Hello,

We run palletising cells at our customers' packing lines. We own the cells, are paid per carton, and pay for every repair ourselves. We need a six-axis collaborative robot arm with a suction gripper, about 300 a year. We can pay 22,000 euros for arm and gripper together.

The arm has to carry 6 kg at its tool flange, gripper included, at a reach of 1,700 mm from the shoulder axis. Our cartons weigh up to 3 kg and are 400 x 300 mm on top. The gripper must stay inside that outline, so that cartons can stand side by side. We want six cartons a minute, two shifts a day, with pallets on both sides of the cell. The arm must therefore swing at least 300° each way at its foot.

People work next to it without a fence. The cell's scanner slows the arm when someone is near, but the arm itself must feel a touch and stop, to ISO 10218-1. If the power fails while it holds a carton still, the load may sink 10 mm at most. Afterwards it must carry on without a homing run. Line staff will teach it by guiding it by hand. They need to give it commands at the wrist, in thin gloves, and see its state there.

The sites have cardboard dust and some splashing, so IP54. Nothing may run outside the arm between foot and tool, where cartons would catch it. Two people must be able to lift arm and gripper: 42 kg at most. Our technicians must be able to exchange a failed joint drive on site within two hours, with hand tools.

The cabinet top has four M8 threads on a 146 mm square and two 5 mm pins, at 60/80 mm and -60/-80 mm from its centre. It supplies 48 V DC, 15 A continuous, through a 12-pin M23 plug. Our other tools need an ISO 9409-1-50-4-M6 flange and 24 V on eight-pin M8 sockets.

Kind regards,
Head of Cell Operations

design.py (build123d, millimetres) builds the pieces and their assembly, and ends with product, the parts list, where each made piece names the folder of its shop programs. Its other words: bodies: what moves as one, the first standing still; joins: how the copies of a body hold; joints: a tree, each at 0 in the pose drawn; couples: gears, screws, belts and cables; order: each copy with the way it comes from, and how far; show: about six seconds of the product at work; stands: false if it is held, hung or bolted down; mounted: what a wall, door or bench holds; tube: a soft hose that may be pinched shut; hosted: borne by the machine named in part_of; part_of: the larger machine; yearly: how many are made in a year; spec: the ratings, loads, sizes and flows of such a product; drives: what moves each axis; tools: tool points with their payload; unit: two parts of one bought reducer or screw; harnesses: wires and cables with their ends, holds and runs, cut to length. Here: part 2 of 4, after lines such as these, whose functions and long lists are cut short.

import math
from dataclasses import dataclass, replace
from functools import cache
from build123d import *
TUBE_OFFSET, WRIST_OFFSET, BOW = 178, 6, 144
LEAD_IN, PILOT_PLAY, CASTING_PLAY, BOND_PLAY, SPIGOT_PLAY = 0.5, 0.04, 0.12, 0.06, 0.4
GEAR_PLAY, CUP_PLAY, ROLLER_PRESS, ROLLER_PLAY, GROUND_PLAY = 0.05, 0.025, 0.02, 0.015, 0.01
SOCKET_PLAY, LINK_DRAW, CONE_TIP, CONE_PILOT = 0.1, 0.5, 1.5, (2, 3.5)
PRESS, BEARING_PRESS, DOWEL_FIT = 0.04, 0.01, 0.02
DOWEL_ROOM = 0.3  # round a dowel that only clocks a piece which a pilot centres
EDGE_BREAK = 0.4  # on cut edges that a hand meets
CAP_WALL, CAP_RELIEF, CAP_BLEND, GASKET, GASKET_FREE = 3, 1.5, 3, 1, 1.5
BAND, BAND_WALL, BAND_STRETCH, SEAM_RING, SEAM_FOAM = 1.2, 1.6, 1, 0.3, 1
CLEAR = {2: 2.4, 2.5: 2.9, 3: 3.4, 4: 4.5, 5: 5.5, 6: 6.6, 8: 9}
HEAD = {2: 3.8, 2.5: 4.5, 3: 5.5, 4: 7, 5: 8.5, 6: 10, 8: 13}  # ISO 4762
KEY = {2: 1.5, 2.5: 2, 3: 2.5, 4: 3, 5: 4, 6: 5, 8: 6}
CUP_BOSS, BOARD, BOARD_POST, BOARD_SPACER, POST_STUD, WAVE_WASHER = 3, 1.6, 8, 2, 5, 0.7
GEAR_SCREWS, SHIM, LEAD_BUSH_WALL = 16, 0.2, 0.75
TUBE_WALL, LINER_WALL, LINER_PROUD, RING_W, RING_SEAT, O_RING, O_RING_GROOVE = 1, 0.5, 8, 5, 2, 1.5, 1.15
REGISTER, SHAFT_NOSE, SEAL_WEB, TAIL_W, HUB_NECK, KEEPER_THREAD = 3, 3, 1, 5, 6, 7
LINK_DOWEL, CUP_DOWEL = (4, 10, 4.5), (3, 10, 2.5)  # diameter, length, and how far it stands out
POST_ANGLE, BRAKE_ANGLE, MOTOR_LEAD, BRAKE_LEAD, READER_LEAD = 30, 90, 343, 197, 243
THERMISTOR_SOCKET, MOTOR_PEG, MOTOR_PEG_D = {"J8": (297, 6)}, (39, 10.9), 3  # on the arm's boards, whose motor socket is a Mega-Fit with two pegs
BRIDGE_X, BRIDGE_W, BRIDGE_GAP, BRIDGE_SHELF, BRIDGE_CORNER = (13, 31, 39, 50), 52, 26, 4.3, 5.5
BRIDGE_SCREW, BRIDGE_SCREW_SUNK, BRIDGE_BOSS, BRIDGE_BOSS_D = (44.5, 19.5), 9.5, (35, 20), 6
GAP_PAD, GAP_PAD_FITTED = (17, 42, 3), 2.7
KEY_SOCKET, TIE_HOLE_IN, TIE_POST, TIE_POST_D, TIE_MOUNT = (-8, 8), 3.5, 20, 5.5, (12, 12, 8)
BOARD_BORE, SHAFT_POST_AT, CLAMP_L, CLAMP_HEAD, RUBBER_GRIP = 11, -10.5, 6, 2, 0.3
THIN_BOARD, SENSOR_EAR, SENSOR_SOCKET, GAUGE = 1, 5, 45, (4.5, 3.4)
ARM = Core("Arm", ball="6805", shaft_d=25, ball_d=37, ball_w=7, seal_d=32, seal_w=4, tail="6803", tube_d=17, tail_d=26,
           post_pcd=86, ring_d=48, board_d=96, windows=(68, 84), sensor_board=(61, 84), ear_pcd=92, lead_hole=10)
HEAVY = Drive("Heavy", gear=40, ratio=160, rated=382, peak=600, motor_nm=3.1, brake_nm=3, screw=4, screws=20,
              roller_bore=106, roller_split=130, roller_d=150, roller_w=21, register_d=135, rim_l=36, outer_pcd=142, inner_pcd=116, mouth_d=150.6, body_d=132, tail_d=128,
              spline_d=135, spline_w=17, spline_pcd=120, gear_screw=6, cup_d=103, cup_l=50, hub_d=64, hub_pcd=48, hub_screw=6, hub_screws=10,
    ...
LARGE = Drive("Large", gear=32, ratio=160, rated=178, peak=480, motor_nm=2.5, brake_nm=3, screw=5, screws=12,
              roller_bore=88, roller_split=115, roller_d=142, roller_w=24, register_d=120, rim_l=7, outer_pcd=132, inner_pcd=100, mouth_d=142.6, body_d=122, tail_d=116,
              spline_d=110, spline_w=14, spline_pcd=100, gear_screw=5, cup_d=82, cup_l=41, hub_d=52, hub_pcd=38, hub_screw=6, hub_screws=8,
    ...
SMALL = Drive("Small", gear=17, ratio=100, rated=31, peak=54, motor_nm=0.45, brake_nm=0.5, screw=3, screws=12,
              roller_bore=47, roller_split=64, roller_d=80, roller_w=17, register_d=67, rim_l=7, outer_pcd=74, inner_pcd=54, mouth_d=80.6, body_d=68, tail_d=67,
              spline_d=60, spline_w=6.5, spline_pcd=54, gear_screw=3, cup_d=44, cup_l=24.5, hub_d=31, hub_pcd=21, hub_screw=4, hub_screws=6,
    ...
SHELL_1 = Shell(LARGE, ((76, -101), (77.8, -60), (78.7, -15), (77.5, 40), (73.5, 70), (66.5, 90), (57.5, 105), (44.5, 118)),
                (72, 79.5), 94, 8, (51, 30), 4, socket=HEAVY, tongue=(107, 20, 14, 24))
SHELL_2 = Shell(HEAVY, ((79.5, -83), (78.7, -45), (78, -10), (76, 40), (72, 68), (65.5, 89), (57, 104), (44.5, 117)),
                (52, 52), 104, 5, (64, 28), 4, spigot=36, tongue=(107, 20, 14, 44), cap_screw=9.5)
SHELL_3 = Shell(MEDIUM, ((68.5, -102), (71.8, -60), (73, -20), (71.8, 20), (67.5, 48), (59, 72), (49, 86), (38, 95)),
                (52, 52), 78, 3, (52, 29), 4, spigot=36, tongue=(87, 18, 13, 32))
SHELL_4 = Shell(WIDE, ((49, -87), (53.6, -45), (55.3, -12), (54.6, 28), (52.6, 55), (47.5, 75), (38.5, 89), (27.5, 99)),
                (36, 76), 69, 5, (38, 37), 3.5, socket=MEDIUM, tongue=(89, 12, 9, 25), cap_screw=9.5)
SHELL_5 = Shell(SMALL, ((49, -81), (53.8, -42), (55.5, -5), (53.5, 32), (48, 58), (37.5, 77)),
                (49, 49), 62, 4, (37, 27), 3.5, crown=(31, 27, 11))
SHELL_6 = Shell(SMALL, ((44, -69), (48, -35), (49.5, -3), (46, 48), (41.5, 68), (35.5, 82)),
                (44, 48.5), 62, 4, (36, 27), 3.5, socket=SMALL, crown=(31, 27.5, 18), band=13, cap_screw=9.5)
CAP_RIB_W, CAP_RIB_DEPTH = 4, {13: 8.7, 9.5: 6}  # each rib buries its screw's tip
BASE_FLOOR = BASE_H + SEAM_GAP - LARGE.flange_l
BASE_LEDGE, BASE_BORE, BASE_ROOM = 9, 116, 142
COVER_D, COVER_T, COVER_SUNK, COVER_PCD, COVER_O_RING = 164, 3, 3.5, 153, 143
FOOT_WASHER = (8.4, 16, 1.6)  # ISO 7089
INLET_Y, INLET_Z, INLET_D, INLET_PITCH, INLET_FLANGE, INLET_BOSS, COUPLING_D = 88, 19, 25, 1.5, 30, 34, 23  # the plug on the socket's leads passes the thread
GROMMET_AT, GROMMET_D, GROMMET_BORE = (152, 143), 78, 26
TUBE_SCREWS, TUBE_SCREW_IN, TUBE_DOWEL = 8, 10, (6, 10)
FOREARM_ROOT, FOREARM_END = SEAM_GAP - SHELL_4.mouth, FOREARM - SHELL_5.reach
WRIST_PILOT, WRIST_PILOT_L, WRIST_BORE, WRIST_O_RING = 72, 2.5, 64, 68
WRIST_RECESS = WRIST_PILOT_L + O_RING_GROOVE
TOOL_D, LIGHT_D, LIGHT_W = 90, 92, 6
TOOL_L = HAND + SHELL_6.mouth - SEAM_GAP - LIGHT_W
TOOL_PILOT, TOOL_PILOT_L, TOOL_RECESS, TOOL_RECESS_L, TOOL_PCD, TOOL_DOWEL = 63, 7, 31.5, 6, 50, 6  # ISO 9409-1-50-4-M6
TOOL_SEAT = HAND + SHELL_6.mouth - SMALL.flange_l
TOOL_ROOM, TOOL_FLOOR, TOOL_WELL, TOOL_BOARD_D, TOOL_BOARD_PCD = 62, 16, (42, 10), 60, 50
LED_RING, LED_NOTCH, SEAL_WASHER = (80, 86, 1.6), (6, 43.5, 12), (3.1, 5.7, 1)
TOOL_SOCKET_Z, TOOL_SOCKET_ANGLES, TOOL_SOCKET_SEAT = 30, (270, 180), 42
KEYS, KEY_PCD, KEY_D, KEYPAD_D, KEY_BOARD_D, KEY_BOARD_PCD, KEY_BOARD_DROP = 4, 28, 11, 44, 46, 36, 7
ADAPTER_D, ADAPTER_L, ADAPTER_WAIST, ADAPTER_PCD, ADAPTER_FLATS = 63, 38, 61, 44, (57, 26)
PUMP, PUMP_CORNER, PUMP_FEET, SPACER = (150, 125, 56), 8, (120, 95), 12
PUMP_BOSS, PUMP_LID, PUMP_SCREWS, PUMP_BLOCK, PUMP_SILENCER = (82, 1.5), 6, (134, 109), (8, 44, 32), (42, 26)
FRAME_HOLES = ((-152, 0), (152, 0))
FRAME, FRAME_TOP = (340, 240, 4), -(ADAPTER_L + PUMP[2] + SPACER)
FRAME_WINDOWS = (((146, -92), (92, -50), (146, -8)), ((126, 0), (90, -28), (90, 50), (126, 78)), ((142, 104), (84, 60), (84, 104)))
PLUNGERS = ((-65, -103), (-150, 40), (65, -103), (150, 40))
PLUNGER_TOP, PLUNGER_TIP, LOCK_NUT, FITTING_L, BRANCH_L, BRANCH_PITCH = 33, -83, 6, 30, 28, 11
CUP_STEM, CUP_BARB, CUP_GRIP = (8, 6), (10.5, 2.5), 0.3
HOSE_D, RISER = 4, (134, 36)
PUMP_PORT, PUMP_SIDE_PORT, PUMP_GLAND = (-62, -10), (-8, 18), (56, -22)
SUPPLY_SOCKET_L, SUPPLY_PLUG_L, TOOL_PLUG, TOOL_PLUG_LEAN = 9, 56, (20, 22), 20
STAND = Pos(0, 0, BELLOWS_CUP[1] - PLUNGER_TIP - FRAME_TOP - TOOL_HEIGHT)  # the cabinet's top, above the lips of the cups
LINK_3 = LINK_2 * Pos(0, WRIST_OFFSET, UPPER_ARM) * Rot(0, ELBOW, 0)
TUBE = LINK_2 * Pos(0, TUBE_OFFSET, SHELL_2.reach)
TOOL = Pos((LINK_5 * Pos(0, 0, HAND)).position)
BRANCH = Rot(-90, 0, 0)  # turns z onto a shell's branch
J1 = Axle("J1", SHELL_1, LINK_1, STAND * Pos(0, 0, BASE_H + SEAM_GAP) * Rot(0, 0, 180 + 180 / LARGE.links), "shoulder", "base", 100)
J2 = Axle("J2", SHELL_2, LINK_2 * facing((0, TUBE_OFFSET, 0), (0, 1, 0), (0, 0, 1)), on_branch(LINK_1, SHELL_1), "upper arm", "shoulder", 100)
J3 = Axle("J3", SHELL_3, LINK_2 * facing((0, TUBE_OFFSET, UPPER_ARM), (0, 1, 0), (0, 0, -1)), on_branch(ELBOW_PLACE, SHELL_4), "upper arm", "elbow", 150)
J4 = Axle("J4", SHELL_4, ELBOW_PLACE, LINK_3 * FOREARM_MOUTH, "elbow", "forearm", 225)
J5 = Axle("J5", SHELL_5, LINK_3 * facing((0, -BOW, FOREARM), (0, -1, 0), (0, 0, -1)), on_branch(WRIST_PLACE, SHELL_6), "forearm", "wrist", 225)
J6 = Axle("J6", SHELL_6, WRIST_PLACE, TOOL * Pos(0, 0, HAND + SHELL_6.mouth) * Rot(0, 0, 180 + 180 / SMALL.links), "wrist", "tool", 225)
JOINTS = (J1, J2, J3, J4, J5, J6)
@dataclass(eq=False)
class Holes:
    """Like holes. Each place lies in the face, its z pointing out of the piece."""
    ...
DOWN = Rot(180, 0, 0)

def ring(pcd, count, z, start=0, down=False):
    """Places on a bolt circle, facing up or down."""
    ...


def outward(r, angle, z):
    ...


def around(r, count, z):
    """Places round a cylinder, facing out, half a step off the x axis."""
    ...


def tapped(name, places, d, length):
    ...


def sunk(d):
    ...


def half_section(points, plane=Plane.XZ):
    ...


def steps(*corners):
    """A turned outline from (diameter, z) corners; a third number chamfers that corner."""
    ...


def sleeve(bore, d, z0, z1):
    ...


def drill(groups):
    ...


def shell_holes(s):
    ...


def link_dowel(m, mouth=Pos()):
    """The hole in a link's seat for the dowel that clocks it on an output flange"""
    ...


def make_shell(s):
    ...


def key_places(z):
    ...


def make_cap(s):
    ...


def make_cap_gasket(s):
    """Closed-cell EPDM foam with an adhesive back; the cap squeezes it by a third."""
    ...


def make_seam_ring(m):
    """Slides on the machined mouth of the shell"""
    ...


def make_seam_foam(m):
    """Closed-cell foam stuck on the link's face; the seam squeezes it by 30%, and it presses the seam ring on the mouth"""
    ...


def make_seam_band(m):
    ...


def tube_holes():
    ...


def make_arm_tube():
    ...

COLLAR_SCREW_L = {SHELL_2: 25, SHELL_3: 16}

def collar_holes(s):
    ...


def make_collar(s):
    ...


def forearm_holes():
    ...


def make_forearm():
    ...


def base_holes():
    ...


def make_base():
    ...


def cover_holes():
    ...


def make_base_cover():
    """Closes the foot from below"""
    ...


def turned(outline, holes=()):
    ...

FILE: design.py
def motor_housing_outline(m):
    c = m.core
    pilot, bore, seat, web = m.body_d - CASTING_PLAY, m.stator_d + BOND_PLAY, c.ball_d - BEARING_PRESS, m.z_ball - SEAL_WEB
    floor = m.z_collar + REGISTER + 0.2
    register = [(m.spline_d, floor, 0.3), (m.register_d, floor)] * (m.register_d > m.spline_d)
    return steps((m.register_d, m.z_collar, 0.3), (m.roller_d, m.z_collar, 0.3), (m.roller_d, m.z_ledge, 0.3),
                 (pilot, m.z_ledge), (pilot, m.z_ledge + m.ledge), (m.tail_d, m.z_ledge + m.ledge + 4), (m.tail_d, m.z_rear, 0.3), (bore, m.z_rear, LEAD_IN),
                 (bore, m.z_stack), (m.coil_room, m.z_stack), (m.coil_room, m.z_wall), (seat, m.z_wall, LEAD_IN), (seat, m.z_ball), (c.seal_d - 2, m.z_ball),
                 (c.seal_d - 2, web), (c.seal_d, web), (c.seal_d, m.z_seal, 0.3), (m.cup_d + 3, m.z_seal), (m.cup_d + 3, m.z_gear), (m.spline_d, m.z_gear), *register)


def motor_housing_holes(m):
    keepers = ring(m.outer_pcd, 2, m.z_collar, down=True)
    return [Holes("bearing screws", ring(m.outer_pcd, m.screws, m.z_collar, 180 / m.screws, down=True), CLEAR[m.screw], m.rim_l, through=True),
            Holes("keeper screws", keepers, m.screw, m.rim_l, thread=m.rim_l, through=True) if m.rim_l <= KEEPER_THREAD else tapped("keeper screws", keepers, m.screw, KEEPER_THREAD + 2),
            tapped("gear screws", ring(m.spline_pcd, GEAR_SCREWS, m.z_gear, down=True), m.gear_screw, m.lengths["gear"] - m.spline_w + 2),
            tapped("rear plate screws", ring(m.rear_pcd, 4, m.z_rear, 45), 3, 6.5)]


@cache
def make_motor_housing(m):
    return turned(motor_housing_outline(m), motor_housing_holes(m))


def rotor_shaft_outline(m):
    """The seal goes on over the tapered nose and runs on the end diameter, which the bearings pass without touching."""
    c = m.core
    back, bore = m.z_tail - 0.5, c.tube_d + 1
    end, seat, rotor = c.end_d + PRESS, c.shaft_d + BEARING_PRESS, c.rotor_bore - BOND_PLAY
    return steps((bore, m.z_nose), (c.end_d - 2, m.z_nose), (end, m.z_nose + SHAFT_NOSE), (end, m.z_ball - 0.5), (seat, m.z_ball + 0.5), (seat, m.z_wall),
                 (c.shoulder_d, m.z_wall), (c.shoulder_d, m.z_wall + 1.5), (c.rotor_bore + 3, m.z_wall + 1.5), (c.rotor_bore + 3, m.z_stack), (rotor, m.z_stack),
                 (rotor, m.z_stack + m.stack), (c.shoulder_d, m.z_stack + m.stack + 1), (c.shoulder_d, m.z_rear_ball), (seat, m.z_rear_ball), (seat, m.z_plate),
                 (end, m.z_plate), (end, back, 0.3), (bore, back, 0.3))


@cache
def make_rotor_shaft(m):
    return turned(rotor_shaft_outline(m))


BRIDGE, BRIDGE_H = Rot(0, 0, MOTOR_LEAD) * Pos(0, 0, HEAVY.z_plate), HEAVY.z_board - HEAVY.z_plate
BRIDGE_TOP = BRIDGE_H - GAP_PAD_FITTED


def bridge_pair(at, z):
    return [Pos(at[0], side * at[1], z) for side in (-1, 1)]


def heat_bridge_holes():
    return [Holes("plate screws", bridge_pair(BRIDGE_SCREW, BRIDGE_TOP), CLEAR[4], BRIDGE_TOP, counterbore=(sunk(4)[0], BRIDGE_SCREW_SUNK), through=True),
            Holes("board screws", bridge_pair(BRIDGE_BOSS, BRIDGE_H), 3, GAP_PAD_FITTED + BRIDGE_SHELF, thread=GAP_PAD_FITTED + BRIDGE_SHELF, through=True)]


def make_heat_bridge():
    """Leads the heat of J2's switches and shunts past encoder and brake into the rear plate: 3 K/W with its pad, 15 K at rated torque.
    The board is screwed on its two bosses, which set the pad's squeeze"""
    shelf, gap, legs, outside = BRIDGE_X
    with BuildPart() as bridge:
        with BuildSketch(Plane.XZ):
            Polygon((legs, 0), (outside, 0), (outside, BRIDGE_TOP), (shelf, BRIDGE_TOP), (shelf, BRIDGE_TOP - BRIDGE_SHELF), (legs, BRIDGE_TOP - BRIDGE_SHELF), align=None)
        extrude(amount=BRIDGE_W / 2, both=True)
        with BuildSketch():
            with Locations((outside, 0)):
                RectangleRounded(2 * (outside - gap), BRIDGE_GAP, BRIDGE_CORNER)
        extrude(amount=BRIDGE_TOP, mode=Mode.SUBTRACT)
        with Locations(bridge_pair(BRIDGE_BOSS, BRIDGE_TOP)):
            Cylinder(BRIDGE_BOSS_D / 2, GAP_PAD_FITTED, align=(Align.CENTER, Align.CENTER, Align.MIN))
        drill(heat_bridge_holes())
    return bridge.part


def rear_plate_outline(m):
    c = m.core
    floor, seat = m.z_rear_ball + c.ball_w + WAVE_WASHER, c.ball_d + 0.03  # the bearing slides until it is preloaded and bonded
    return steps((seat, m.z_rear_ball, LEAD_IN), (m.stator_d, m.z_rear_ball, LEAD_IN), (m.stator_d, m.z_rear), (m.tail_d, m.z_rear), (m.tail_d, m.z_plate, 0.3),
                 (c.ball_d - 5, m.z_plate), (c.ball_d - 5, floor), (seat, floor))


def rear_plate_holes(m):
    thick = m.z_plate - m.z_rear_ball
    return [Holes("screws", ring(m.rear_pcd, 4, m.z_plate, 45), CLEAR[3], thick, through=True),
            Holes("brake and standoff threads", ring(m.brake_pcd, 3, m.z_plate, BRAKE_ANGLE) + ring(m.core.post_pcd, 3, m.z_plate, POST_ANGLE), 3, thick, thread=thick, through=True),
            Holes("motor leads", ring(2 * m.lead_r + 2, 1, m.z_plate, MOTOR_LEAD), m.core.lead_hole, thick, through=True),
            *[Holes("heat bridge screws", [BRIDGE * p for p in bridge_pair(BRIDGE_SCREW, 0)], 4, thick, thread=thick, through=True)] * (m is HEAVY)]


@cache
def make_rear_plate(m):
    return turned(rear_plate_outline(m), rear_plate_holes(m))


def encoder_hub_outline(c):
    """Pressed on the shaft up to the brake's hub, it carries the tail bearing inside and the motor's encoder ring outside; z runs from the bearing's seat."""
    bore, neck, seat, pilot, shoulder = c.end_d + PRESS / 2, c.shaft_d + 3, c.tail_d - BEARING_PRESS, c.ring_bore - PILOT_PLAY, c.ring_bore + 4
    return steps((bore, -HUB_NECK, 0.3), (neck, -HUB_NECK, 0.3), (neck, -1), (shoulder, -1), (shoulder, RING_SEAT), (pilot, RING_SEAT), (pilot, TAIL_W, 0.3),
                 (seat, TAIL_W, 0.3), (seat, 0), (bore, 0))


@cache
def make_encoder_hub(c):
    return turned(encoder_hub_outline(c))


def cup_ring_outline(m):
    back, seat, bore = m.z_nut + 1.5 * m.hub_screw, m.core.tube_d + PILOT_PLAY, m.core.tube_bore + 0.25
    return steps((bore, m.z_nut), (m.hub_d, m.z_nut, LEAD_IN), (m.hub_d, back, LEAD_IN), (seat, back, LEAD_IN), (seat, m.z_nut + 1), (bore, m.z_nut + 1))


def cup_dowels(m, z, down=False):
    """Two dowels fix the ring in the cup, and line shim and sensor up with its threads."""
    return ring(m.hub_pcd, 2, z, 90, down)


def cup_ring_holes(m):
    thick = 1.5 * m.hub_screw
    return [Holes("hub screws", ring(m.hub_pcd, m.hub_screws, m.z_nut, hub_start(m), down=True), m.hub_screw, thick, thread=thick, through=True),
            Holes("dowels", cup_dowels(m, m.z_nut, True), CUP_DOWEL[0] - DOWEL_FIT, thick, through=True, reamed=True)]


def hub_start(m):
    return 90 + 180 / m.hub_screws


@cache
def make_cup_ring(m):
    return turned(cup_ring_outline(m), cup_ring_holes(m))


def cable_tube_outline(m):
    d, bore, front, back = m.core.tube_d - GROUND_PLAY, m.core.tube_bore, m.z_nut + 1, m.z_reader + 2
    return steps((bore, front), (d, front), (d, back - 1.2), (d - 0.6, back), (bore, back))


def cable_liner_sizes(m):
    """It turns with the output, and ends under the grommet in the drive board."""
    return m.core.liner_d, LINER_WALL, m.z_clamp, m.z_board - 4


@cache
def make_cable_tube(m):
    return turned(cable_tube_outline(m))


@cache
def make_cable_liner(m):
    d, wall, start, end = cable_liner_sizes(m)
    return turned(sleeve(d - 2 * wall, d, start, end))


FLANGE_GROOVE = (-3.75, -1.75)  # between the seam and the link screws


def output_flange_outline(m):
    d, groove, boss, pilot = m.flange_d - SOCKET_PLAY, m.flange_d - 2 * O_RING_GROOVE, m.outer_pcd - HEAD[m.screw] - 1, m.roller_bore - ROLLER_PLAY
    front, back, bore = -m.flange_l, m.z_roller + 1.5, m.hub_d + 0.3
    return steps((m.dish_d, front, 0.3), (d, front, LEAD_IN), (d, FLANGE_GROOVE[0]), (groove, FLANGE_GROOVE[0]), (groove, FLANGE_GROOVE[1]), (d, FLANGE_GROOVE[1]),
                 (d, 0), (boss, 0), (boss, m.z_roller - 0.6),
                 (m.roller_split - 2, m.z_roller - 0.6), (m.roller_split - 2, m.z_roller), (pilot, m.z_roller), (pilot, back, 0.3), (bore, back), (bore, m.z_seat + 0.5, LEAD_IN),
                 (m.rim_bore, m.z_seat + 0.5), (m.rim_bore, m.z_seat), (m.sensor_d, m.z_seat), (m.sensor_d, -m.screw - 1, 0.3), (m.dish_d, -m.screw - 1))


def link_seats(m):
    """The draw is over twice what the two jigs can stray, so every screw bears on the flank that pulls the flange down."""
    places = around((m.flange_d - SOCKET_PLAY) / 2, m.links, m.z_link + LINK_DRAW)
    return [Holes("link screws", places, *CONE_PILOT, countersink=m.link_screw, tip=118)] * bool(m.link_screw)


def output_flange_holes(m):
    floor, (d, length, proud) = m.z_roller - m.z_seat, LINK_DOWEL
    holes = [Holes("sensor screws", ring(m.inner_pcd, m.screws, m.z_seat, 180 / m.screws, down=True), CLEAR[m.screw], floor, through=True),
             Holes("sensor dowel", ring(m.inner_pcd, 1, m.z_seat, down=True), 3 - DOWEL_FIT, floor, through=True, reamed=True),
             Holes("link dowel", [p * DOWN for p in link_dowel(m).places], d - DOWEL_FIT, length - proud + 0.5, reamed=True)]
    return holes + [tapped("end screws", ring(m.end_pcd, m.links, -m.flange_l, down=True), m.screw, 2 * m.screw + 0.5)] * bool(m.end_pcd)


@cache
def make_output_flange(m):
    return turned(output_flange_outline(m), output_flange_holes(m) + link_seats(m))


HUB_GROOVE = (2.5, 4.5)


def torque_sensor_outline(m):
    bore, d, spigot, groove = m.core.tube_bore + 0.25, m.sensor_d - GEAR_PLAY, m.core.tube_d - CUP_PLAY, m.hub_d + 0.3 - 2 * O_RING_GROOVE
    return steps((bore, m.z_sensor), (d, m.z_sensor, 0.3), (d, m.z_seat, LEAD_IN), (m.hub_d, m.z_seat),
                 (m.hub_d, HUB_GROOVE[0]), (groove, HUB_GROOVE[0]), (groove, HUB_GROOVE[1]), (m.hub_d, HUB_GROOVE[1]), (m.hub_d, m.z_shim, LEAD_IN),
                 (spigot, m.z_shim), (spigot, m.z_nut - 0.5, 0.3), (bore, m.z_nut - 0.5))


def sensor_windows(m):
    """Four windows between four short spokes, which the torque loads in shear."""
    inner, outer = m.core.windows
    with BuildSketch() as windows:
        Circle(outer / 2)
        Circle(inner / 2, mode=Mode.SUBTRACT)
        for angle in (0, 90):
            Rectangle(m.sensor_d, m.spoke_w, rotation=angle, mode=Mode.SUBTRACT)
        fillet(windows.vertices(), 2.7)
    return windows.sketch


def torque_sensor_holes(m):
    d, _, proud = CUP_DOWEL
    return [Holes("rim screws", ring(m.inner_pcd, m.screws, m.z_sensor, 180 / m.screws, down=True), CLEAR[m.screw], m.sensor_t, counterbore=sunk(m.screw), through=True),
            Holes("hub screws", ring(m.hub_pcd, m.hub_screws, m.z_sensor, hub_start(m), down=True), CLEAR[m.hub_screw], m.z_cup - m.z_sensor, counterbore=sunk(m.hub_screw), through=True),
            tapped("board screws", sensor_ears(m.core, m.z_sensor, True), 2, 3.8),
            Holes("dowel", ring(m.inner_pcd, 1, m.z_sensor, down=True), 3 + DOWEL_ROOM, m.sensor_t, through=True),
            Holes("cup dowels", cup_dowels(m, m.z_shim), d + DOWEL_ROOM, proud + 1)]


@cache
def make_torque_sensor(m):
    with BuildPart() as sensor:
        revolve(half_section(torque_sensor_outline(m)), Axis.Z)
        extrude(Pos(0, 0, m.z_sensor) * sensor_windows(m), m.sensor_t, mode=Mode.SUBTRACT)
        drill(torque_sensor_holes(m))
    return sensor.part


# ---- Boards
def bare_board(d, bore, holes, hole_d, thickness):
    with BuildPart() as board:
        with BuildSketch():
            Circle(d / 2)
            if bore:
                Circle(bore / 2, mode=Mode.SUBTRACT)
            with Locations(holes):
                Circle(hole_d / 2, mode=Mode.SUBTRACT)
        extrude(amount=thickness)
    return board.part


def tie_places(c, z):
    """Posts for the bus from the branch, and for the bundle in the hollow shaft."""
    return [Pos(0, c.board_d / 2 - TIE_HOLE_IN, z), Pos(SHAFT_POST_AT, 0, z)]


def drive_board_sizes(c):
    bosses = [Rot(0, 0, MOTOR_LEAD) * p for p in bridge_pair(BRIDGE_BOSS, 0)] * (c is ARM)
    return c.board_d, BOARD_BORE, ring(c.post_pcd, 3, 0, POST_ANGLE) + tie_places(c, 0) + bosses, 3.2, BOARD


def sensor_ears(c, z=0, down=False):
    return ring(c.ear_pcd, 2, z, 90, down)


def sensor_board_sizes(c):
    return *c.sensor_board[::-1], sensor_ears(c), 2.2, THIN_BOARD


TOOL_BOARD = TOOL_BOARD_D, 0, ring(TOOL_BOARD_PCD, 2, 0, 22), 2.7, BOARD
KEY_BOARD = KEY_BOARD_D, 0, ring(KEY_BOARD_PCD, 2, 0, 45), 2.4, BOARD


@cache
def make_drive_board(c):
    with BuildPart() as board:
        add(bare_board(*drive_board_sizes(c)))
        drill([Holes("pegs", [Rot(0, 0, MOTOR_LEAD) * p for p in bridge_pair(MOTOR_PEG, BOARD)], MOTOR_PEG_D, BOARD, through=True)] * (c is ARM))
    return board.part


@cache
def make_sensor_board(c):
    """A ring between the sensor's two screw circles: sensor and board are calibrated on the bench, and go in and come out as one."""
    d, bore, holes, hole_d, thickness = sensor_board_sizes(c)
    with BuildPart() as board:
        with BuildSketch() as outline:
            Circle(d / 2)
            SlotCenterToCenter(c.ear_pcd, SENSOR_EAR, rotation=90)
            fillet(outline.vertices().filter_by(lambda v: abs(v.X) < SENSOR_EAR and abs(v.Y) < d / 2), 1.2)
            Circle(bore / 2, mode=Mode.SUBTRACT)
            with Locations(holes):
                Circle(hole_d / 2, mode=Mode.SUBTRACT)
        extrude(amount=thickness)
    return board.part


def make_tool_board():
    return bare_board(*TOOL_BOARD)


def make_key_board():
    return bare_board(*KEY_BOARD)


# ---- Tool flange and keys
def tool_flange_outline():
    pilot = TOOL_PILOT - 0.02
    return steps((0, TOOL_RECESS_L), (TOOL_RECESS, TOOL_RECESS_L), (TOOL_RECESS, 0, LEAD_IN), (pilot, 0, LEAD_IN), (pilot, TOOL_PILOT_L), (TOOL_D, TOOL_PILOT_L, 1.5),
                 (TOOL_D, TOOL_L), (SMALL.flange_d, TOOL_L, LEAD_IN), (SMALL.flange_d, TOOL_SEAT), (TOOL_ROOM, TOOL_SEAT), (TOOL_ROOM, TOOL_FLOOR),
                 (TOOL_WELL[0], TOOL_FLOOR), TOOL_WELL, (0, TOOL_WELL[1]))


def tool_flange_holes():
    wall = (TOOL_D - TOOL_ROOM) / 2 + 1
    return [Holes("wrist screws", ring(SMALL.end_pcd, SMALL.links, TOOL_PILOT_L, 180 / SMALL.links, down=True), CLEAR[3], TOOL_SEAT - TOOL_PILOT_L, counterbore=(6, 8), through=True),
            tapped("tool screws", ring(TOOL_PCD, 4, 0, 45, down=True), 6, 9.5),
            Holes("tool dowel", ring(TOOL_PCD, 1, 0, down=True), TOOL_DOWEL, 7, reamed=True),
            tapped("board screws", [Pos(0, 0, TOOL_FLOOR) * p for p in TOOL_BOARD[2]], 2.5, 5.5),
            Holes("sockets", [outward(TOOL_D / 2, angle, TOOL_SOCKET_Z) for angle in TOOL_SOCKET_ANGLES], 10, wall, thread=wall, pitch=0.75,
                  counterbore=(14, TOOL_D / 2 - TOOL_SOCKET_SEAT), through=True),
            link_dowel(SMALL, TOOL.inverse() * J6.out)]


def led_notch():
    with BuildSketch() as notch:
        with Locations((0, LED_NOTCH[1] - 10)):
            SlotOverall(20, LED_NOTCH[0], rotation=90)
    return notch.sketch


def make_tool_flange():
    with BuildPart() as flange:
        revolve(half_section(tool_flange_outline()), Axis.Z)
        extrude(Pos(0, 0, TOOL_L) * led_notch(), -LED_NOTCH[2], mode=Mode.SUBTRACT)  # way for the light's leads
        drill(tool_flange_holes())
    return flange.part


def light_ring_outline():
    bore, rebate = SMALL.flange_d + 0.1, LED_RING[1] + 0.6
    return steps((LIGHT_D, 0), (LIGHT_D - 0.3, LIGHT_W, 1.5), (bore + 2 * LEAD_IN, LIGHT_W), (bore, LIGHT_W - LEAD_IN), (bore + 0.1, LED_RING[2] + 0.4), (rebate, LED_RING[2] + 0.4), (rebate + 0.1, 0))


def make_light_ring():
    return turned(light_ring_outline())


KEY_SWITCH_H, KEY_GAP, KEY_PROUD, KEYPAD_WEB, KEYPAD_SQUEEZE = 2.5, 0.2, 1, 1.2, 0.8


def keypad_skin():
    with BuildPart() as skin:
        Cone(KEYPAD_D / 2 + 0.3, KEYPAD_D / 2, KEY_BOARD_DROP, align=(Align.CENTER, Align.CENTER, Align.MIN))
        bead = KEY_BOARD_DROP + KEYPAD_SQUEEZE  # seals on the cap's roof
        revolve(half_section(steps((KEYPAD_D, KEY_BOARD_DROP), (KEYPAD_D - 0.6, bead), (KEYPAD_D - 1.4, bead), (KEYPAD_D - 2, KEY_BOARD_DROP))), Axis.Z)
        with Locations(key_places(KEY_BOARD_DROP)):
            Cone(KEY_D / 2, KEY_D / 2 - 0.2, CAP_WALL - 0.5 + KEY_PROUD, align=(Align.CENTER, Align.CENTER, Align.MIN))
        fillet(skin.edges().group_by(Axis.Z)[-1], 0.5)
    return skin.part


def keypad_room():
    roof = KEY_BOARD_DROP - KEYPAD_WEB
    with BuildPart() as room:
        Cone(KEYPAD_D / 2 - 0.8, KEYPAD_D / 2 - 1, roof, align=(Align.CENTER, Align.CENTER, Align.MIN))
        with Locations(key_places(KEY_SWITCH_H + KEY_GAP)):
            Cone(1.5, 2, roof - KEY_SWITCH_H - KEY_GAP, align=(Align.CENTER, Align.CENTER, Align.MIN), mode=Mode.SUBTRACT)
        with Locations(ring(KEY_BOARD_PCD, 2, roof, 45)):
            Cylinder(2.4, KEYPAD_WEB, align=(Align.CENTER, Align.CENTER, Align.MIN))  # tight on the cap's bosses
    return room.part


def make_keypad():
    """Five teaching keys on one web, whose skirt stands on the key board"""
    with BuildPart() as keypad:
        add(keypad_skin())
        add(keypad_room(), mode=Mode.SUBTRACT)
    return keypad.part


# ---- Gripper
def adapter_outline():
    spigot = TOOL_RECESS - PILOT_PLAY
    return steps((20, -ADAPTER_L), (ADAPTER_D, -ADAPTER_L, LEAD_IN), (ADAPTER_D, -20), (ADAPTER_WAIST, -20), (ADAPTER_WAIST, -7), (ADAPTER_D, -7),
                 (ADAPTER_D, 0, LEAD_IN), (spigot, 0), (spigot, 4, LEAD_IN), (20, 4))


def adapter_holes():
    return [Holes("tool screws", ring(TOOL_PCD, 4, -ADAPTER_L, 45, down=True), CLEAR[6], ADAPTER_L, counterbore=(10.5, 11), through=True),
            tapped("vacuum unit screws", ring(ADAPTER_PCD, 4, -ADAPTER_L, down=True), 5, 11.5),
            Holes("dowel", ring(TOOL_PCD, 1, 0), TOOL_DOWEL - 0.02, 6.5, reamed=True)]


def make_adapter():
    across, height = ADAPTER_FLATS
    with BuildPart() as adapter:
        revolve(half_section(adapter_outline()), Axis.Z)
        with Locations(ring(across, 2, -ADAPTER_L, 90)):
            Box(10, ADAPTER_D, height, align=(Align.MIN, Align.CENTER, Align.MIN), mode=Mode.SUBTRACT)
        drill(adapter_holes())
    return adapter.part


def pump_feet(z):
    return [Pos(x * PUMP_FEET[0] / 2, y * PUMP_FEET[1] / 2, z) for x in (-1, 1) for y in (-1, 1)]


def make_gripper_frame():
    with BuildPart() as frame:
        with BuildSketch():
            RectangleRounded(*FRAME[:2], 6)
            for side in (-1, 1):
                for corners in FRAME_WINDOWS:
                    with BuildSketch(mode=Mode.SUBTRACT) as window:
                        Polygon(*[(side * x, y) for x, y in corners], align=None)
                        fillet(window.vertices(), 3)
            with Locations(*PLUNGERS, PUMP_PORT):
                Circle(8.25, mode=Mode.SUBTRACT)
            with Locations(*FRAME_HOLES):
                Circle(CLEAR[5] / 2, mode=Mode.SUBTRACT)
        extrude(amount=FRAME[2])
        chamfer(frame.edges().filter_by(Plane.XY), EDGE_BREAK)
        with Locations(pump_feet(FRAME[2])):
            Hole(CLEAR[4] / 2)
    return frame.part


# ---- Bought parts
def with_key(outline, key, top, depth):
    with BuildPart() as screw:
        revolve(half_section(outline), Axis.Z)
        with BuildSketch(Plane.XY.offset(top)):
            RegularPolygon(key / 2, 6, major_radius=False)
        extrude(amount=-depth, mode=Mode.SUBTRACT)
    return screw.part


@cache
def make_cap_screw(d, length):
    return with_key(steps((0, -length), (d, -length), (d, 0), (HEAD[d], 0), (HEAD[d], d, d / 10), (0, d)), KEY[d], d, d / 2)


@cache
def make_sunk_screw(d, length):
    head = 2.24 * round(d)
    return with_key(steps((0, -length), (d, -length), (d, (d - head) / 2), (head, 0), (0, 0)), KEY[round(d)] - 0.5, 0, 0.35 * d)


@cache
def make_cone_screw(d, length):
    """ISO 4027; the origin is its cone's apex."""
    top = CONE_TIP / 2 + length
    return with_key(steps((0, CONE_TIP / 2), (CONE_TIP, CONE_TIP / 2), (d, d / 2), (d, top, d / 10), (0, top)), d / 2, top, d / 2)


@cache
def make_pan_screw(d, length, head, height):
    return with_key(steps((0, -length), (d, -length), (d, 0), (head, 0), (head, height, 0.55 * height), (0, height)), 0.65 * d, height, height / 2)


@cache
def make_standoff(length, stud):
    with BuildPart() as post:
        with BuildSketch():
            RegularPolygon(2.5, 6, major_radius=False, rotation=30)
        extrude(amount=length)
        Cylinder(1.5, stud, align=(Align.CENTER, Align.CENTER, Align.MAX))
        with Locations((0, 0, length)):
            Hole(1.5, 6)
    return post.part


@cache
def make_tie_post(length):
    return turned(steps((0, 8), (3, 8), (3, 0), (TIE_POST_D, 0), (TIE_POST_D, length, LEAD_IN), (0, length)))


@cache
def make_board_grommet():
    bore, rim, lip = BOARD_BORE - 2.5, BOARD_BORE + 3, 1.5
    return turned(steps((bore, -lip, 1), (rim, -lip, LEAD_IN), (rim, 0), (BOARD_BORE + RUBBER_GRIP, 0), (BOARD_BORE + RUBBER_GRIP, BOARD), (rim, BOARD),
                        (rim, BOARD + lip, LEAD_IN), (bore, BOARD + lip, 1)))


@cache
def make_lead_bush(c):
    return make_ring(c.lead_hole - 2 * LEAD_BUSH_WALL, c.lead_hole + RUBBER_GRIP, -c.ball_w, 0)


@cache
def make_cable_clamp(c, bore):
    """A slit bush that closes on the bundle as it is pushed into the liner; drawn closed"""
    d = c.liner_d - 2 * LINER_WALL + RUBBER_GRIP
    return turned(steps((bore, -CLAMP_HEAD, 1), (c.tube_d, -CLAMP_HEAD, LEAD_IN), (c.tube_d, 0), (d, 0), (d, CLAMP_L, LEAD_IN), (bore, CLAMP_L, 1)))


def make_gap_pad():
    with BuildPart() as pad:
        Box(*GAP_PAD, align=(Align.CENTER, Align.CENTER, Align.MIN))
    return pad.part


def make_tie_mount():
    with BuildPart() as mount:
        Box(*TIE_MOUNT[:2], 1.5, align=(Align.CENTER, Align.CENTER, Align.MIN))
        with BuildSketch(Plane.YZ):
            Rectangle(9, TIE_MOUNT[2], align=(Align.CENTER, Align.MIN))
            Rectangle(5, TIE_MOUNT[2] - 1.5, align=(Align.CENTER, Align.MIN), mode=Mode.SUBTRACT)
        extrude(amount=2, both=True)
    return mount.part


@cache
def make_ring(bore, d, z0, z1, edge=0):
    return turned(steps(*[(*corner, edge) if edge else corner for corner in ((bore, z0), (d, z0), (d, z1), (bore, z1))]))


@cache
def make_dowel(d, length):
    return turned(steps((0, 0), (d, 0, 0.3), (d, length, 0.3), (0, length)))


@cache
def make_o_ring(bore):
    with BuildPart() as o_ring:
        Torus((bore + O_RING) / 2, O_RING / 2)
    return o_ring.part


def make_ball_inner(bore, d, width):
    return make_ring(bore, bore + 0.32 * (d - bore), 0, width)


def make_ball_outer(bore, d, width):
    return make_ring(bore + 0.38 * (d - bore), d, 0, width, 0.3)


@cache
def make_stator(m):
    back, inner, outer = m.z_stack + m.stack, m.stator_bore + 2, m.coil_room - 1.5
    return turned(steps((m.stator_bore, m.z_stack), (inner, m.z_stack), (inner, m.z_stack - m.winding, 1.5), (outer, m.z_stack - m.winding, 1.5), (outer, m.z_stack),
                        (m.stator_d, m.z_stack, LEAD_IN), (m.stator_d, back), (outer, back), (outer, back + m.winding, 1.5), (inner, back + m.winding, 1.5), (inner, back), (m.stator_bore, back)))


def make_rotor(m):
    return make_ring(m.core.rotor_bore, m.stator_bore - 1, m.z_stack, m.z_stack + m.stack, LEAD_IN)


def spline_holes(m):
    return [Holes("screws", ring(m.spline_pcd, GEAR_SCREWS, m.z_gear - m.spline_w, down=True), CLEAR[m.gear_screw], m.spline_w, through=True)]


@cache
def make_circular_spline(m):
    front, d = m.z_gear - m.spline_w, m.spline_d - GEAR_PLAY
    return turned(steps((m.cup_d + 0.3, front), (d, front, 0.3), (d, m.z_gear, LEAD_IN), (m.cup_d + 0.3, m.z_gear)), spline_holes(m))


def cup_holes(m, dowel_fit):
    return [Holes("screws", ring(m.hub_pcd, m.hub_screws, m.z_nut, hub_start(m)), CLEAR[m.hub_screw], CUP_BOSS + SHIM, through=True),
            Holes("dowels", cup_dowels(m, m.z_nut), CUP_DOWEL[0] + dowel_fit, CUP_BOSS + SHIM, through=True)]


@cache
def make_friction_shim(m):
    """Raises the friction between cup and sensor hub to 0.5, so that the hub screws hold over three times the rated torque."""
    return turned(sleeve(m.core.tube_d + 0.2, m.hub_d - 2 * LEAD_IN, m.z_shim, m.z_cup), cup_holes(m, 0.1))


@cache
def make_flexspline(m):
    """Drawn round and without its teeth, as the cam is without its oval and its balls"""
    return turned(steps((m.core.tube_d, m.z_cup, 0.3), (m.cup_d, m.z_cup, 1), (m.cup_d, m.z_gear), (m.cup_d - 1, m.z_gear), (m.cup_d - 1, m.z_cup + 0.5, 0.7),
                        (m.hub_d, m.z_cup + 0.5), (m.hub_d, m.z_nut), (m.core.tube_d, m.z_nut)), cup_holes(m, -DOWEL_FIT))


@cache
def make_wave_generator(m):
    """The lip of its hub stops on the shaft's nose."""
    bore, lip, d, front = m.core.end_d, m.core.tube_d + 1, m.cup_d - 1.3, m.z_gear - m.spline_w
    return turned(steps((lip, m.z_nose - 1), (bore + 6, m.z_nose - 1, 0.3), (bore + 6, front), (d, front, 0.3), (d, m.z_gear, 0.3), (bore, m.z_gear, 0.3), (bore, m.z_nose), (lip, m.z_nose)))


def roller_threads(m):
    return Holes("sensor screws", ring(m.inner_pcd, m.screws, m.z_roller, 180 / m.screws, down=True), m.screw, 3 * m.screw, thread=3 * m.screw)


@cache
def make_roller_inner(m):
    return turned(steps((m.roller_bore, m.z_roller, LEAD_IN), (m.roller_split - 0.2, m.z_roller), (m.roller_split - 0.2, m.z_collar - 1.5), (m.roller_bore, m.z_collar - 1.5)), [roller_threads(m)])


def roller_holes(m):
    """Two keeper screws hold the bearing on the cartridge until the others go through both into the shell."""
    return [Holes(name, ring(m.outer_pcd, count, m.z_roller, start, down=True), CLEAR[m.screw], m.roller_w, through=True)
            for name, count, start in (("screws", m.screws, 180 / m.screws), ("keepers", 2, 0))]


@cache
def make_roller_outer(m):
    spigot, back = m.register_d + ROLLER_PRESS, m.z_collar + REGISTER
    return turned(steps((m.roller_split, m.z_roller), (m.roller_d, m.z_roller), (m.roller_d, m.z_collar, LEAD_IN), (spigot, m.z_collar), (spigot, back, 0.3), (m.roller_split, back)), roller_holes(m))


def brake_holes(m):
    return Holes("screws", ring(m.brake_pcd, 3, m.z_plate + m.brake_w, BRAKE_ANGLE), CLEAR[3], m.brake_w, through=True)


@cache
def make_brake(m):
    z, bore, room = m.z_plate, m.core.shaft_d + 4, m.brake_pcd - 6
    return turned(steps((bore, z), (m.brake_d, z), (m.brake_d, z + m.brake_w, LEAD_IN), (bore, z + m.brake_w), (bore, z + 4.2), (room, z + 4.2), (room, z + 1.3), (bore, z + 1.3)), [brake_holes(m)])

@cache
def make_brake_disc(m):
    z, bore, hub, d, back = m.z_plate, m.core.end_d, m.core.shaft_d + 3, m.brake_pcd - 7, m.z_tail - HUB_NECK
    return turned(steps((bore, z, 0.3), (hub, z), (hub, z + 1.5), (d, z + 1.5), (d, z + 4), (hub, z + 4), (hub, back), (bore, back)))


@cache
def make_output_ring(c):
    """Stands on the tail bearing's inner ring, which brings its face level with the motor ring's."""
    bore, hub, d, face = c.tube_d + 0.02, c.tube_d + 2.5, c.ring_bore - 1, RING_SEAT + RING_W
    return turned(steps((bore, TAIL_W), (hub, TAIL_W), (hub, TAIL_W + 0.5), (d, TAIL_W + 0.5), (d, face), (hub, face), (hub, face + 4), (bore, face + 4)))


@cache
def make_reader(c):
    with BuildPart() as reader:
        with BuildSketch():
            Circle(c.ring_d / 2 + 2)
            with PolarLocations(c.post_pcd / 4, 3, POST_ANGLE):
                SlotCenterToCenter(c.post_pcd / 2, 6)
            with PolarLocations(c.post_pcd / 2, 3, POST_ANGLE):
                Circle(1.6, mode=Mode.SUBTRACT)
            Circle(c.tube_d / 2 + 2.5, mode=Mode.SUBTRACT)
        extrude(amount=BOARD)
        with PolarLocations(c.tube_d / 2 + 3, 2, READER_LEAD):  # the read head, and opposite it the turn counter
            Box((c.ring_d - c.tube_d) / 2 - 1.5, 8, 1.4, align=(Align.MIN, Align.CENTER, Align.MAX))
    return reader.part


def gauge_places(c, z=0, down=False):
    """The middle of each spoke, where the shear is greatest and the bending nil."""
    return ring(sum(c.windows) / 2, 4, z, down=down)


@cache
def make_strain_gauge():
    """Two grids at 45 degrees to the spoke, a half bridge. Its leads are soldered in the board from above; drawn as a ribbon up to the board"""
    with BuildPart() as gauge:
        Box(*GAUGE, 0.1, align=(Align.CENTER, Align.CENTER, Align.MIN))
        with Locations((GAUGE[0] / 2, 0)):
            Box(1, GAUGE[1], BOARD_SPACER, align=(Align.MAX, Align.CENTER, Align.MIN))
    return gauge.part


def make_supply_socket():
    return turned(steps((0, -SUPPLY_SOCKET_L), (INLET_D, -SUPPLY_SOCKET_L), (INLET_D, 0), (INLET_FLANGE, 0), (INLET_FLANGE, 3), (COUPLING_D, 3), (COUPLING_D, 15), (0, 15)))


def make_supply_plug():
    return turned(steps((0, 15), (COUPLING_D, 15), (COUPLING_D, 5), (27, 5, 1), (27, 24, 1), (22, 24), (22, SUPPLY_PLUG_L, 2), (0, SUPPLY_PLUG_L)))


def make_grommet():
    """Only its flange; the neck lies in the cabinet's top"""
    return turned(steps((GROMMET_BORE, 0), (GROMMET_D, 0), (GROMMET_D, 4, 1), (GROMMET_BORE, 4, 1)))


@cache
def make_tool_socket():
    return turned(steps((0, -7), (10, -7), (10, 0), (13, 0), (13, 2.5), (8, 2.5), (8, 9), (0, 9)))


def make_socket_cap():
    return turned(steps((0, 9), (8, 9), (8, 3.5), (10.5, 3.5), (10.5, 11, 1), (0, 11)))


def make_tool_plug():
    """An angled M8 plug; its cable leaves along -x."""
    with BuildPart() as plug:
        revolve(half_section(steps((0, 9), (8, 9), (8, 3.5), (11, 3.5), (11, 12), (12, 12), (12, TOOL_PLUG[0] + 6, 2), (0, TOOL_PLUG[0] + 6))), Axis.Z)
        with Locations(Pos(0, 0, TOOL_PLUG[0]) * Rot(0, -90, 0)):
            Cone(5, 3.5, TOOL_PLUG[1], align=(Align.CENTER, Align.CENTER, Align.MIN))
    return plug.part


def pump_holes():
    return [Holes("screws", ring(ADAPTER_PCD, 4, 0, down=True), CLEAR[5], PUMP[2], counterbore=(9.5, 6), through=True),
            Holes("feet", [p * DOWN for p in pump_feet(0)], 4, 11, thread=11)]


def make_vacuum_unit():
    top = PUMP[2] - PUMP_BOSS[1]
    with BuildPart() as unit:
        with BuildSketch():
            RectangleRounded(*PUMP[:2], PUMP_CORNER)
        extrude(amount=top)
        for rim, size in ((-1, 2), (0, 3)):
            chamfer(unit.edges().group_by(Axis.Z)[rim], size)
        with BuildSketch(Plane.XY.offset(PUMP_LID)):  # seam of the lid
            RectangleRounded(*PUMP[:2], PUMP_CORNER)
            RectangleRounded(PUMP[0] - 1, PUMP[1] - 1, PUMP_CORNER - 0.5, mode=Mode.SUBTRACT)
        extrude(amount=0.6, mode=Mode.SUBTRACT)
        with Locations((0, 0, top)):
            Cylinder(PUMP_BOSS[0] / 2, PUMP_BOSS[1], align=(Align.CENTER, Align.CENTER, Align.MIN))
            with GridLocations(*PUMP_SCREWS, 2, 2):  # the case's own screws
                Hole(sunk(4)[0] / 2, 1.5)
        with BuildSketch(Plane.XY.offset(top)):
            with GridLocations(*PUMP_SCREWS, 2, 2):
                RegularPolygon(KEY[4] / 2, 6, major_radius=False)
        extrude(amount=-3.5, mode=Mode.SUBTRACT)
        with BuildSketch(Plane.YZ.offset(PUMP[0] / 2)):  # valve block
            with Locations((PUMP_CORNER + (PUMP_BLOCK[1] - PUMP[1]) / 2, PUMP[2] / 2 + 2)):
                RectangleRounded(*PUMP_BLOCK[1:], 2)
        extrude(amount=PUMP_BLOCK[0])
        with BuildSketch(Plane.XZ.offset(PUMP[1] / 2)):  # exhaust silencer
            with Locations(PUMP_SILENCER):
                RegularPolygon(6.5, 6, major_radius=False)
                Circle(3, mode=Mode.SUBTRACT)
        extrude(amount=7)
        with Locations(Pos(*PUMP_GLAND, top), Pos(*PUMP_PORT) * DOWN, Pos(PUMP[0] / 2, PUMP_SIDE_PORT[0], PUMP_SIDE_PORT[1] - SPACER) * Rot(0, 90, 0)):
            Cone(5, 4, 8, align=(Align.CENTER, Align.CENTER, Align.MIN))
        with Locations(Pos(PUMP[0] / 2 + 8, PUMP_SIDE_PORT[0], PUMP_SIDE_PORT[1] - SPACER) * Rot(0, 90, 0)):
            Hole(HOSE_D / 2, 6)
        drill(pump_holes())
    return unit.part


def cup_stem(top, under=0):
    """Corners of the barbed stem that carries a cup, from its tip up."""
    (d, length), (barb, barb_l) = CUP_STEM, CUP_BARB
    return (d - under, top - length), (barb - under, top - length + barb_l), (d - under, top - length + barb_l), (d - under, top)


@cache
def make_plunger():
    """Its rod gives 20 mm against a spring, which levels the cups; drawn extended and in one piece"""
    with BuildPart() as plunger:
        revolve(half_section(steps((3, PLUNGER_TIP - CUP_STEM[1]), *cup_stem(PLUNGER_TIP), (11, PLUNGER_TIP), (11, -26), (16, -26), (16, PLUNGER_TOP),
                                   (6, PLUNGER_TOP), (6, PLUNGER_TOP - 7), (3, PLUNGER_TOP - 7))), Axis.Z)
        with BuildSketch(Plane.XY.offset(PLUNGER_TIP), Plane.XY.offset(PLUNGER_TIP + 14)):
            RegularPolygon(8, 6, major_radius=False)
            Circle(2, mode=Mode.SUBTRACT)
        extrude(amount=12)
    return plunger.part


@cache
def make_lock_nut():
    with BuildPart() as nut:
        with BuildSketch():
            RegularPolygon(13.5, 6, major_radius=False)
            Circle(8, mode=Mode.SUBTRACT)
        extrude(amount=LOCK_NUT)
    return nut.part


@cache
def make_hose_fitting():
    with BuildPart() as fitting:
        revolve(half_section(steps((3, -5), (6, -5), (6, 0), (13, 0), (13, 12, 1), (9, 12), (9, FITTING_L, 1), (3, FITTING_L))), Axis.Z)
        for z, across, height in ((2, 14, 8), (16, 11, 11)):  # body and union nut
            with BuildSketch(Plane.XY.offset(z)):
                RegularPolygon(across / 2, 6, major_radius=False)
                Circle(2, mode=Mode.SUBTRACT)
            extrude(amount=height)
    return fitting.part


def make_riser_hose():
    (y, z), (x, top), bend = PUMP_SIDE_PORT, RISER, 16
    with BuildPart() as hose:
        with BuildLine() as run:
            FilletPolyline((PUMP[0] / 2 + 2, y, z), (x, y, z), (x, y, top + 8), radius=bend)
        with BuildSketch(Plane(run.line @ 0, z_dir=run.line % 0)):
            Circle(HOSE_D / 2)
            Circle(1.25, mode=Mode.SUBTRACT)
        sweep()
    return hose.part


def make_hose_branch(threaded):
    with BuildPart() as branch:
        revolve(half_section(steps(*([(0, -5), (6, -5), (6, 0)] if threaded else [(0, 8), (HOSE_D, 8), (HOSE_D, 0)]), (11, 0), (11, 14), (0, 14))), Axis.Z)
        with BuildSketch(Plane.XY.offset(12)):
            SlotCenterToCenter(BRANCH_PITCH, 12)
        extrude(amount=BRANCH_L - 15)
        with Locations(*[(side * BRANCH_PITCH / 2, 0, BRANCH_L) for side in (-1, 1)]):
            Cylinder(4.5, 3, align=(Align.CENTER, Align.CENTER, Align.MAX))
    return branch.part


@cache
def make_suction_cup(d, length, folds):
    pleats = [corner for k in range(folds) for corner in ((d - 5, -10 - 7 * k), (d - 15, -13.5 - 7 * k))]
    lip = -length
    return turned(steps((18, 0), (18, -6.5), *pleats, (d, lip + 1), (d, lip), (d - 3, lip), (CUP_STEM[0] - CUP_GRIP, lip + 6), *cup_stem(0, CUP_GRIP)))


# ---- Assembly
BANDED = (J2, J3, J4, J5)
CLAMPS = {"Arm cable clamp": (JOINTS[:3], 4.5), "Wrist cable clamp": ((J4, J5), 4.5), "Tool cable clamp": ((J6,), 2.5)}  # joints and bore
CAP_SCREWS = {name: [j for j in JOINTS if j.shell.cap_screw == length] for name, length in zip(("Cap screw", "Short cap screw"), CAP_RIB_DEPTH)}
INLET = STAND * outward(INLET_Y, 90, INLET_Z)
TOOL_SOCKETS = [TOOL * outward(TOOL_SOCKET_SEAT, angle, TOOL_SOCKET_Z) for angle in TOOL_SOCKET_ANGLES]
PLUG = TOOL_SOCKETS[0] * Rot(0, 0, TOOL_PLUG_LEAN)
BASE_TIE = STAND * Pos(0, (BASE_BORE + TIE_MOUNT[1]) / 2, BASE_FLOOR - BASE_LEDGE) * DOWN
BASE_PLUGS = STAND * outward(32, 90, INLET_Z)
GRIPPER = TOOL * Pos(0, 0, FRAME_TOP)
FITTINGS = [GRIPPER * Pos(*PLUNGERS[k], PLUNGER_TOP) for k in (0, 2, 3)]
HOSE_BRANCHES = [GRIPPER * Pos(*PLUNGERS[1], PLUNGER_TOP), GRIPPER * Pos(RISER[0], PUMP_SIDE_PORT[0], RISER[1])]


def sized(m, joints=JOINTS):
    """The joints that have this cartridge, or this core."""
    return [j for j in joints if m in (j.drive, j.drive.core)]


def geared(m, joints=JOINTS):
    """The joints that have this cartridge's motor, gear and brake."""
    return [j for j in joints if j.drive.train is m]


def o_ring_bores(m):
    return m.flange_d - 3, m.hub_d - 2


def screw_seats(j):
    """Thread size and seats of each of a joint's screw rings. Like all screws in metal they go in with thread locker, which also seals them."""
    m, sensor = j.drive, torque_sensor_holes(j.drive)
    rings = {"bearing": (m.screw, j.frame, roller_holes(m)[0]), "keeper": (m.screw, j.frame, roller_holes(m)[1]), "sensor": (m.screw, j.out, sensor[0]),
             "gear": (m.gear_screw, j.frame, spline_holes(m)[0]), "hub": (m.hub_screw, j.out, sensor[1]), "rear": (3, j.frame, rear_plate_holes(m)[0]),
             "brake": (3, j.frame, brake_holes(m))}
    wedges = {"link": (m.link_screw, [j.out * p for p in around((m.flange_d - SOCKET_PLAY - m.link_screw) / 2 + LINK_DRAW, m.links, m.z_link)])} if m.link_screw else {}
    return {role: (d, [frame * p for p in holes.seats]) for role, (d, frame, holes) in rings.items()} | wedges


def screw_ring(j, role):
    d, seats = screw_seats(j)[role]
    return [p * (make_cone_screw if role == "link" else make_cap_screw)(d, j.drive.lengths[role]) for p in seats]


def cable_clamps(name):
    joints, bore = CLAMPS[name]
    return [j.out * Pos(0, 0, j.drive.z_clamp) * make_cable_clamp(j.drive.core, bore) for j in joints]


if __name__ == "__main__":
    assembly = Compound(children=[
        STAND * make_base(),  # Base-1
        STAND * Pos(0, 0, COVER_SUNK - COVER_T) * make_base_cover(),  # Base cover-1
        *[STAND * Pos(0, 0, COVER_SUNK - COVER_T) * p * make_sunk_screw(3, 8) for p in cover_holes()[0].seats],  # Cover screw
        STAND * Pos(0, 0, COVER_SUNK + O_RING_GROOVE / 2) * make_o_ring(COVER_O_RING),  # Cover O-ring-1
        *[STAND * p * make_ring(*FOOT_WASHER[:2], 0, FOOT_WASHER[2]) for p in base_holes()[0].seats],  # Foot washer
        *[STAND * p * Pos(0, 0, FOOT_WASHER[2]) * make_cap_screw(8, 20) for p in base_holes()[0].seats],  # Foot bolt
        *[STAND * p * make_cap_screw(5, 18) for p in base_holes()[1].seats],  # Base screw
        INLET * make_supply_socket(),  # Supply socket-1
        INLET * make_supply_plug(),  # Supply plug-1
        STAND * Pos(*GROMMET_AT) * make_grommet(),  # Grommet-1
        J1.place * make_shell(SHELL_1),  # J1 shell-1
        J1.place * make_cap(SHELL_1),  # J1 cap-1
        J1.place * SHELL_1.seam_plane.location * make_cap_gasket(SHELL_1),  # J1 cap gasket-1
        J2.place * make_shell(SHELL_2),  # J2 shell-1
        J2.place * make_cap(SHELL_2),  # J2 cap-1
        J2.place * SHELL_2.seam_plane.location * make_cap_gasket(SHELL_2),  # J2 cap gasket-1
        J3.place * make_shell(SHELL_3),  # J3 shell-1
        J3.place * make_cap(SHELL_3),  # J3 cap-1
        J3.place * SHELL_3.seam_plane.location * make_cap_gasket(SHELL_3),  # J3 cap gasket-1
        J4.place * make_shell(SHELL_4),  # J4 shell-1
        J4.place * make_cap(SHELL_4),  # J4 cap-1
        J4.place * SHELL_4.seam_plane.location * make_cap_gasket(SHELL_4),  # J4 cap gasket-1
        J5.place * make_shell(SHELL_5),  # J5 shell-1
        J5.place * make_cap(SHELL_5),  # J5 cap-1
        J5.place * SHELL_5.seam_plane.location * make_cap_gasket(SHELL_5),  # J5 cap gasket-1
        J6.place * make_shell(SHELL_6),  # J6 shell-1
        J6.place * make_cap(SHELL_6),  # J6 cap-1
        J6.place * SHELL_6.seam_plane.location * make_cap_gasket(SHELL_6),  # J6 cap gasket-1
        *[j.place * p * make_sunk_screw(2.2, j.shell.cap_screw) for j in CAP_SCREWS["Cap screw"] for p in shell_holes(j.shell)[1].seats],  # Cap screw
        *[j.place * p * make_sunk_screw(2.2, j.shell.cap_screw) for j in CAP_SCREWS["Short cap screw"] for p in shell_holes(j.shell)[1].seats],  # Short cap screw
        TUBE * make_arm_tube(),  # Arm tube-1
        *[TUBE * p * make_pan_screw(6, 12, 10.5, 3.3) for p in tube_holes()[0].seats],  # Tube screw
        *[TUBE * p * DOWN * make_dowel(*TUBE_DOWEL) for p in tube_holes()[2].places],  # Tube dowel
        J2.place * BRANCH * make_collar(SHELL_2),  # Shoulder collar-1
        *[J2.place * BRANCH * p * make_sunk_screw(2, COLLAR_SCREW_L[SHELL_2]) for p in collar_holes(SHELL_2)[0].seats],  # Shoulder collar screw
        J3.place * BRANCH * make_collar(SHELL_3),  # Elbow collar-1
        *[J3.place * BRANCH * p * make_sunk_screw(2, COLLAR_SCREW_L[SHELL_3]) for p in collar_holes(SHELL_3)[0].seats],  # Elbow collar screw
        LINK_3 * make_forearm(),  # Forearm-1
        *[LINK_3 * p * make_sunk_screw(4, 16) for p in forearm_holes()[0].seats],  # Wrist screw
        LINK_3 * forearm_holes()[2].places[0] * Pos(0, 0, -4) * make_dowel(4, 10),  # Wrist dowel-1
        LINK_3 * Pos(0, -BOW, FOREARM_END - WRIST_RECESS + O_RING_GROOVE / 2) * make_o_ring(WRIST_O_RING),  # Wrist O-ring-1
        *[j.frame * make_motor_housing(HEAVY) for j in sized(HEAVY)],  # Heavy motor housing
        *[j.frame * make_rotor_shaft(HEAVY) for j in sized(HEAVY)],  # Heavy rotor shaft
        *[j.frame * make_rear_plate(HEAVY) for j in sized(HEAVY)],  # Heavy rear plate
        *[j.out * make_cup_ring(HEAVY) for j in sized(HEAVY)],  # Heavy cup ring
        *[j.out * make_cable_tube(HEAVY) for j in sized(HEAVY)],  # Heavy cable tube
        *[j.out * make_cable_liner(HEAVY) for j in sized(HEAVY)],  # Heavy cable liner
        *[j.out * make_output_flange(HEAVY) for j in sized(HEAVY)],  # Heavy output flange
        *[j.out * make_torque_sensor(HEAVY) for j in sized(HEAVY)],  # Heavy torque sensor
        *[j.out * Pos(0, 0, -SEAM_RING) * make_seam_ring(HEAVY) for j in sized(HEAVY)],  # Heavy seam ring
        *[j.out * Pos(0, 0, -SEAM_RING - SEAM_FOAM) * make_seam_foam(HEAVY) for j in sized(HEAVY)],  # Heavy seam foam
        *[j.frame * make_stator(HEAVY) for j in sized(HEAVY)],  # Heavy stator
        *[j.frame * make_rotor(HEAVY) for j in sized(HEAVY)],  # Heavy rotor
        *[j.frame * make_circular_spline(HEAVY) for j in sized(HEAVY)],  # Heavy circular spline
        *[j.out * make_flexspline(HEAVY) for j in sized(HEAVY)],  # Heavy flexspline
        *[j.frame * make_wave_generator(HEAVY) for j in sized(HEAVY)],  # Heavy wave generator
        *[j.out * make_roller_inner(HEAVY) for j in sized(HEAVY)],  # Heavy roller bearing inner
        *[j.frame * make_roller_outer(HEAVY) for j in sized(HEAVY)],  # Heavy roller bearing outer
        *[j.frame * make_brake(HEAVY) for j in sized(HEAVY)],  # Heavy brake
        *[j.frame * make_brake_disc(HEAVY) for j in sized(HEAVY)],  # Heavy brake disc
        *[j.out * make_friction_shim(HEAVY) for j in sized(HEAVY)],  # Heavy friction shim
        *[j.frame * p * make_standoff(HEAVY.post, HEAVY.stud) for j in sized(HEAVY) for p in ring(HEAVY.core.post_pcd, 3, HEAVY.z_plate, POST_ANGLE)],  # Heavy standoff
        *[j.frame * Pos(SHAFT_POST_AT, 0, HEAVY.z_board + BOARD) * make_tie_post(HEAVY.shaft_post) for j in sized(HEAVY)],  # Heavy shaft post
        *[screw for j in sized(HEAVY) for screw in screw_ring(j, "bearing")],  # Heavy bearing screw
        *[screw for j in sized(HEAVY) for screw in screw_ring(j, "keeper")],  # Heavy keeper screw
        *[screw for j in sized(HEAVY) for screw in screw_ring(j, "sensor")],  # Heavy sensor screw
        *[screw for j in sized(HEAVY) for screw in screw_ring(j, "gear")],  # Heavy gear screw
        *[screw for j in sized(HEAVY) for screw in screw_ring(j, "hub")],  # Heavy hub screw
        *[screw for j in sized(HEAVY) for screw in screw_ring(j, "rear")],  # Heavy rear screw
        *[screw for j in sized(HEAVY) for screw in screw_ring(j, "brake")],  # Heavy brake screw
        *[screw for j in sized(HEAVY, BANDED) for screw in screw_ring(j, "link")],  # Heavy link screw
        *[j.out * make_seam_band(HEAVY) for j in sized(HEAVY, BANDED)],  # Heavy seam band
        *[j.out * Pos(0, 0, sum(FLANGE_GROOVE) / 2) * make_o_ring(o_ring_bores(HEAVY)[0]) for j in sized(HEAVY)],  # Heavy flange O-ring
        *[j.out * Pos(0, 0, sum(HUB_GROOVE) / 2) * make_o_ring(o_ring_bores(HEAVY)[1]) for j in sized(HEAVY)],  # Heavy hub O-ring
        *[j.frame * make_motor_housing(LARGE) for j in sized(LARGE)],  # Large motor housing
        *[j.frame * make_rotor_shaft(LARGE) for j in sized(LARGE)],  # Large rotor shaft
        *[j.frame * make_rear_plate(LARGE) for j in sized(LARGE)],  # Large rear plate
        *[j.out * make_cup_ring(LARGE) for j in sized(LARGE)],  # Large cup ring
        *[j.out * make_cable_tube(LARGE) for j in sized(LARGE)],  # Large cable tube
        *[j.out * make_cable_liner(LARGE) for j in sized(LARGE)],  # Large cable liner
        *[j.out * make_output_flange(LARGE) for j in sized(LARGE)],  # Large output flange
        *[j.out * make_torque_sensor(LARGE) for j in sized(LARGE)],  # Large torque sensor
        *[j.out * Pos(0, 0, -SEAM_RING) * make_seam_ring(LARGE) for j in sized(LARGE)],  # Large seam ring
        *[j.out * Pos(0, 0, -SEAM_RING - SEAM_FOAM) * make_seam_foam(LARGE) for j in sized(LARGE)],  # Large seam foam
        *[j.frame * make_stator(LARGE) for j in sized(LARGE)],  # Large stator
        *[j.frame * make_rotor(LARGE) for j in sized(LARGE)],  # Large rotor
        *[j.frame * make_circular_spline(LARGE) for j in sized(LARGE)],  # Large circular spline
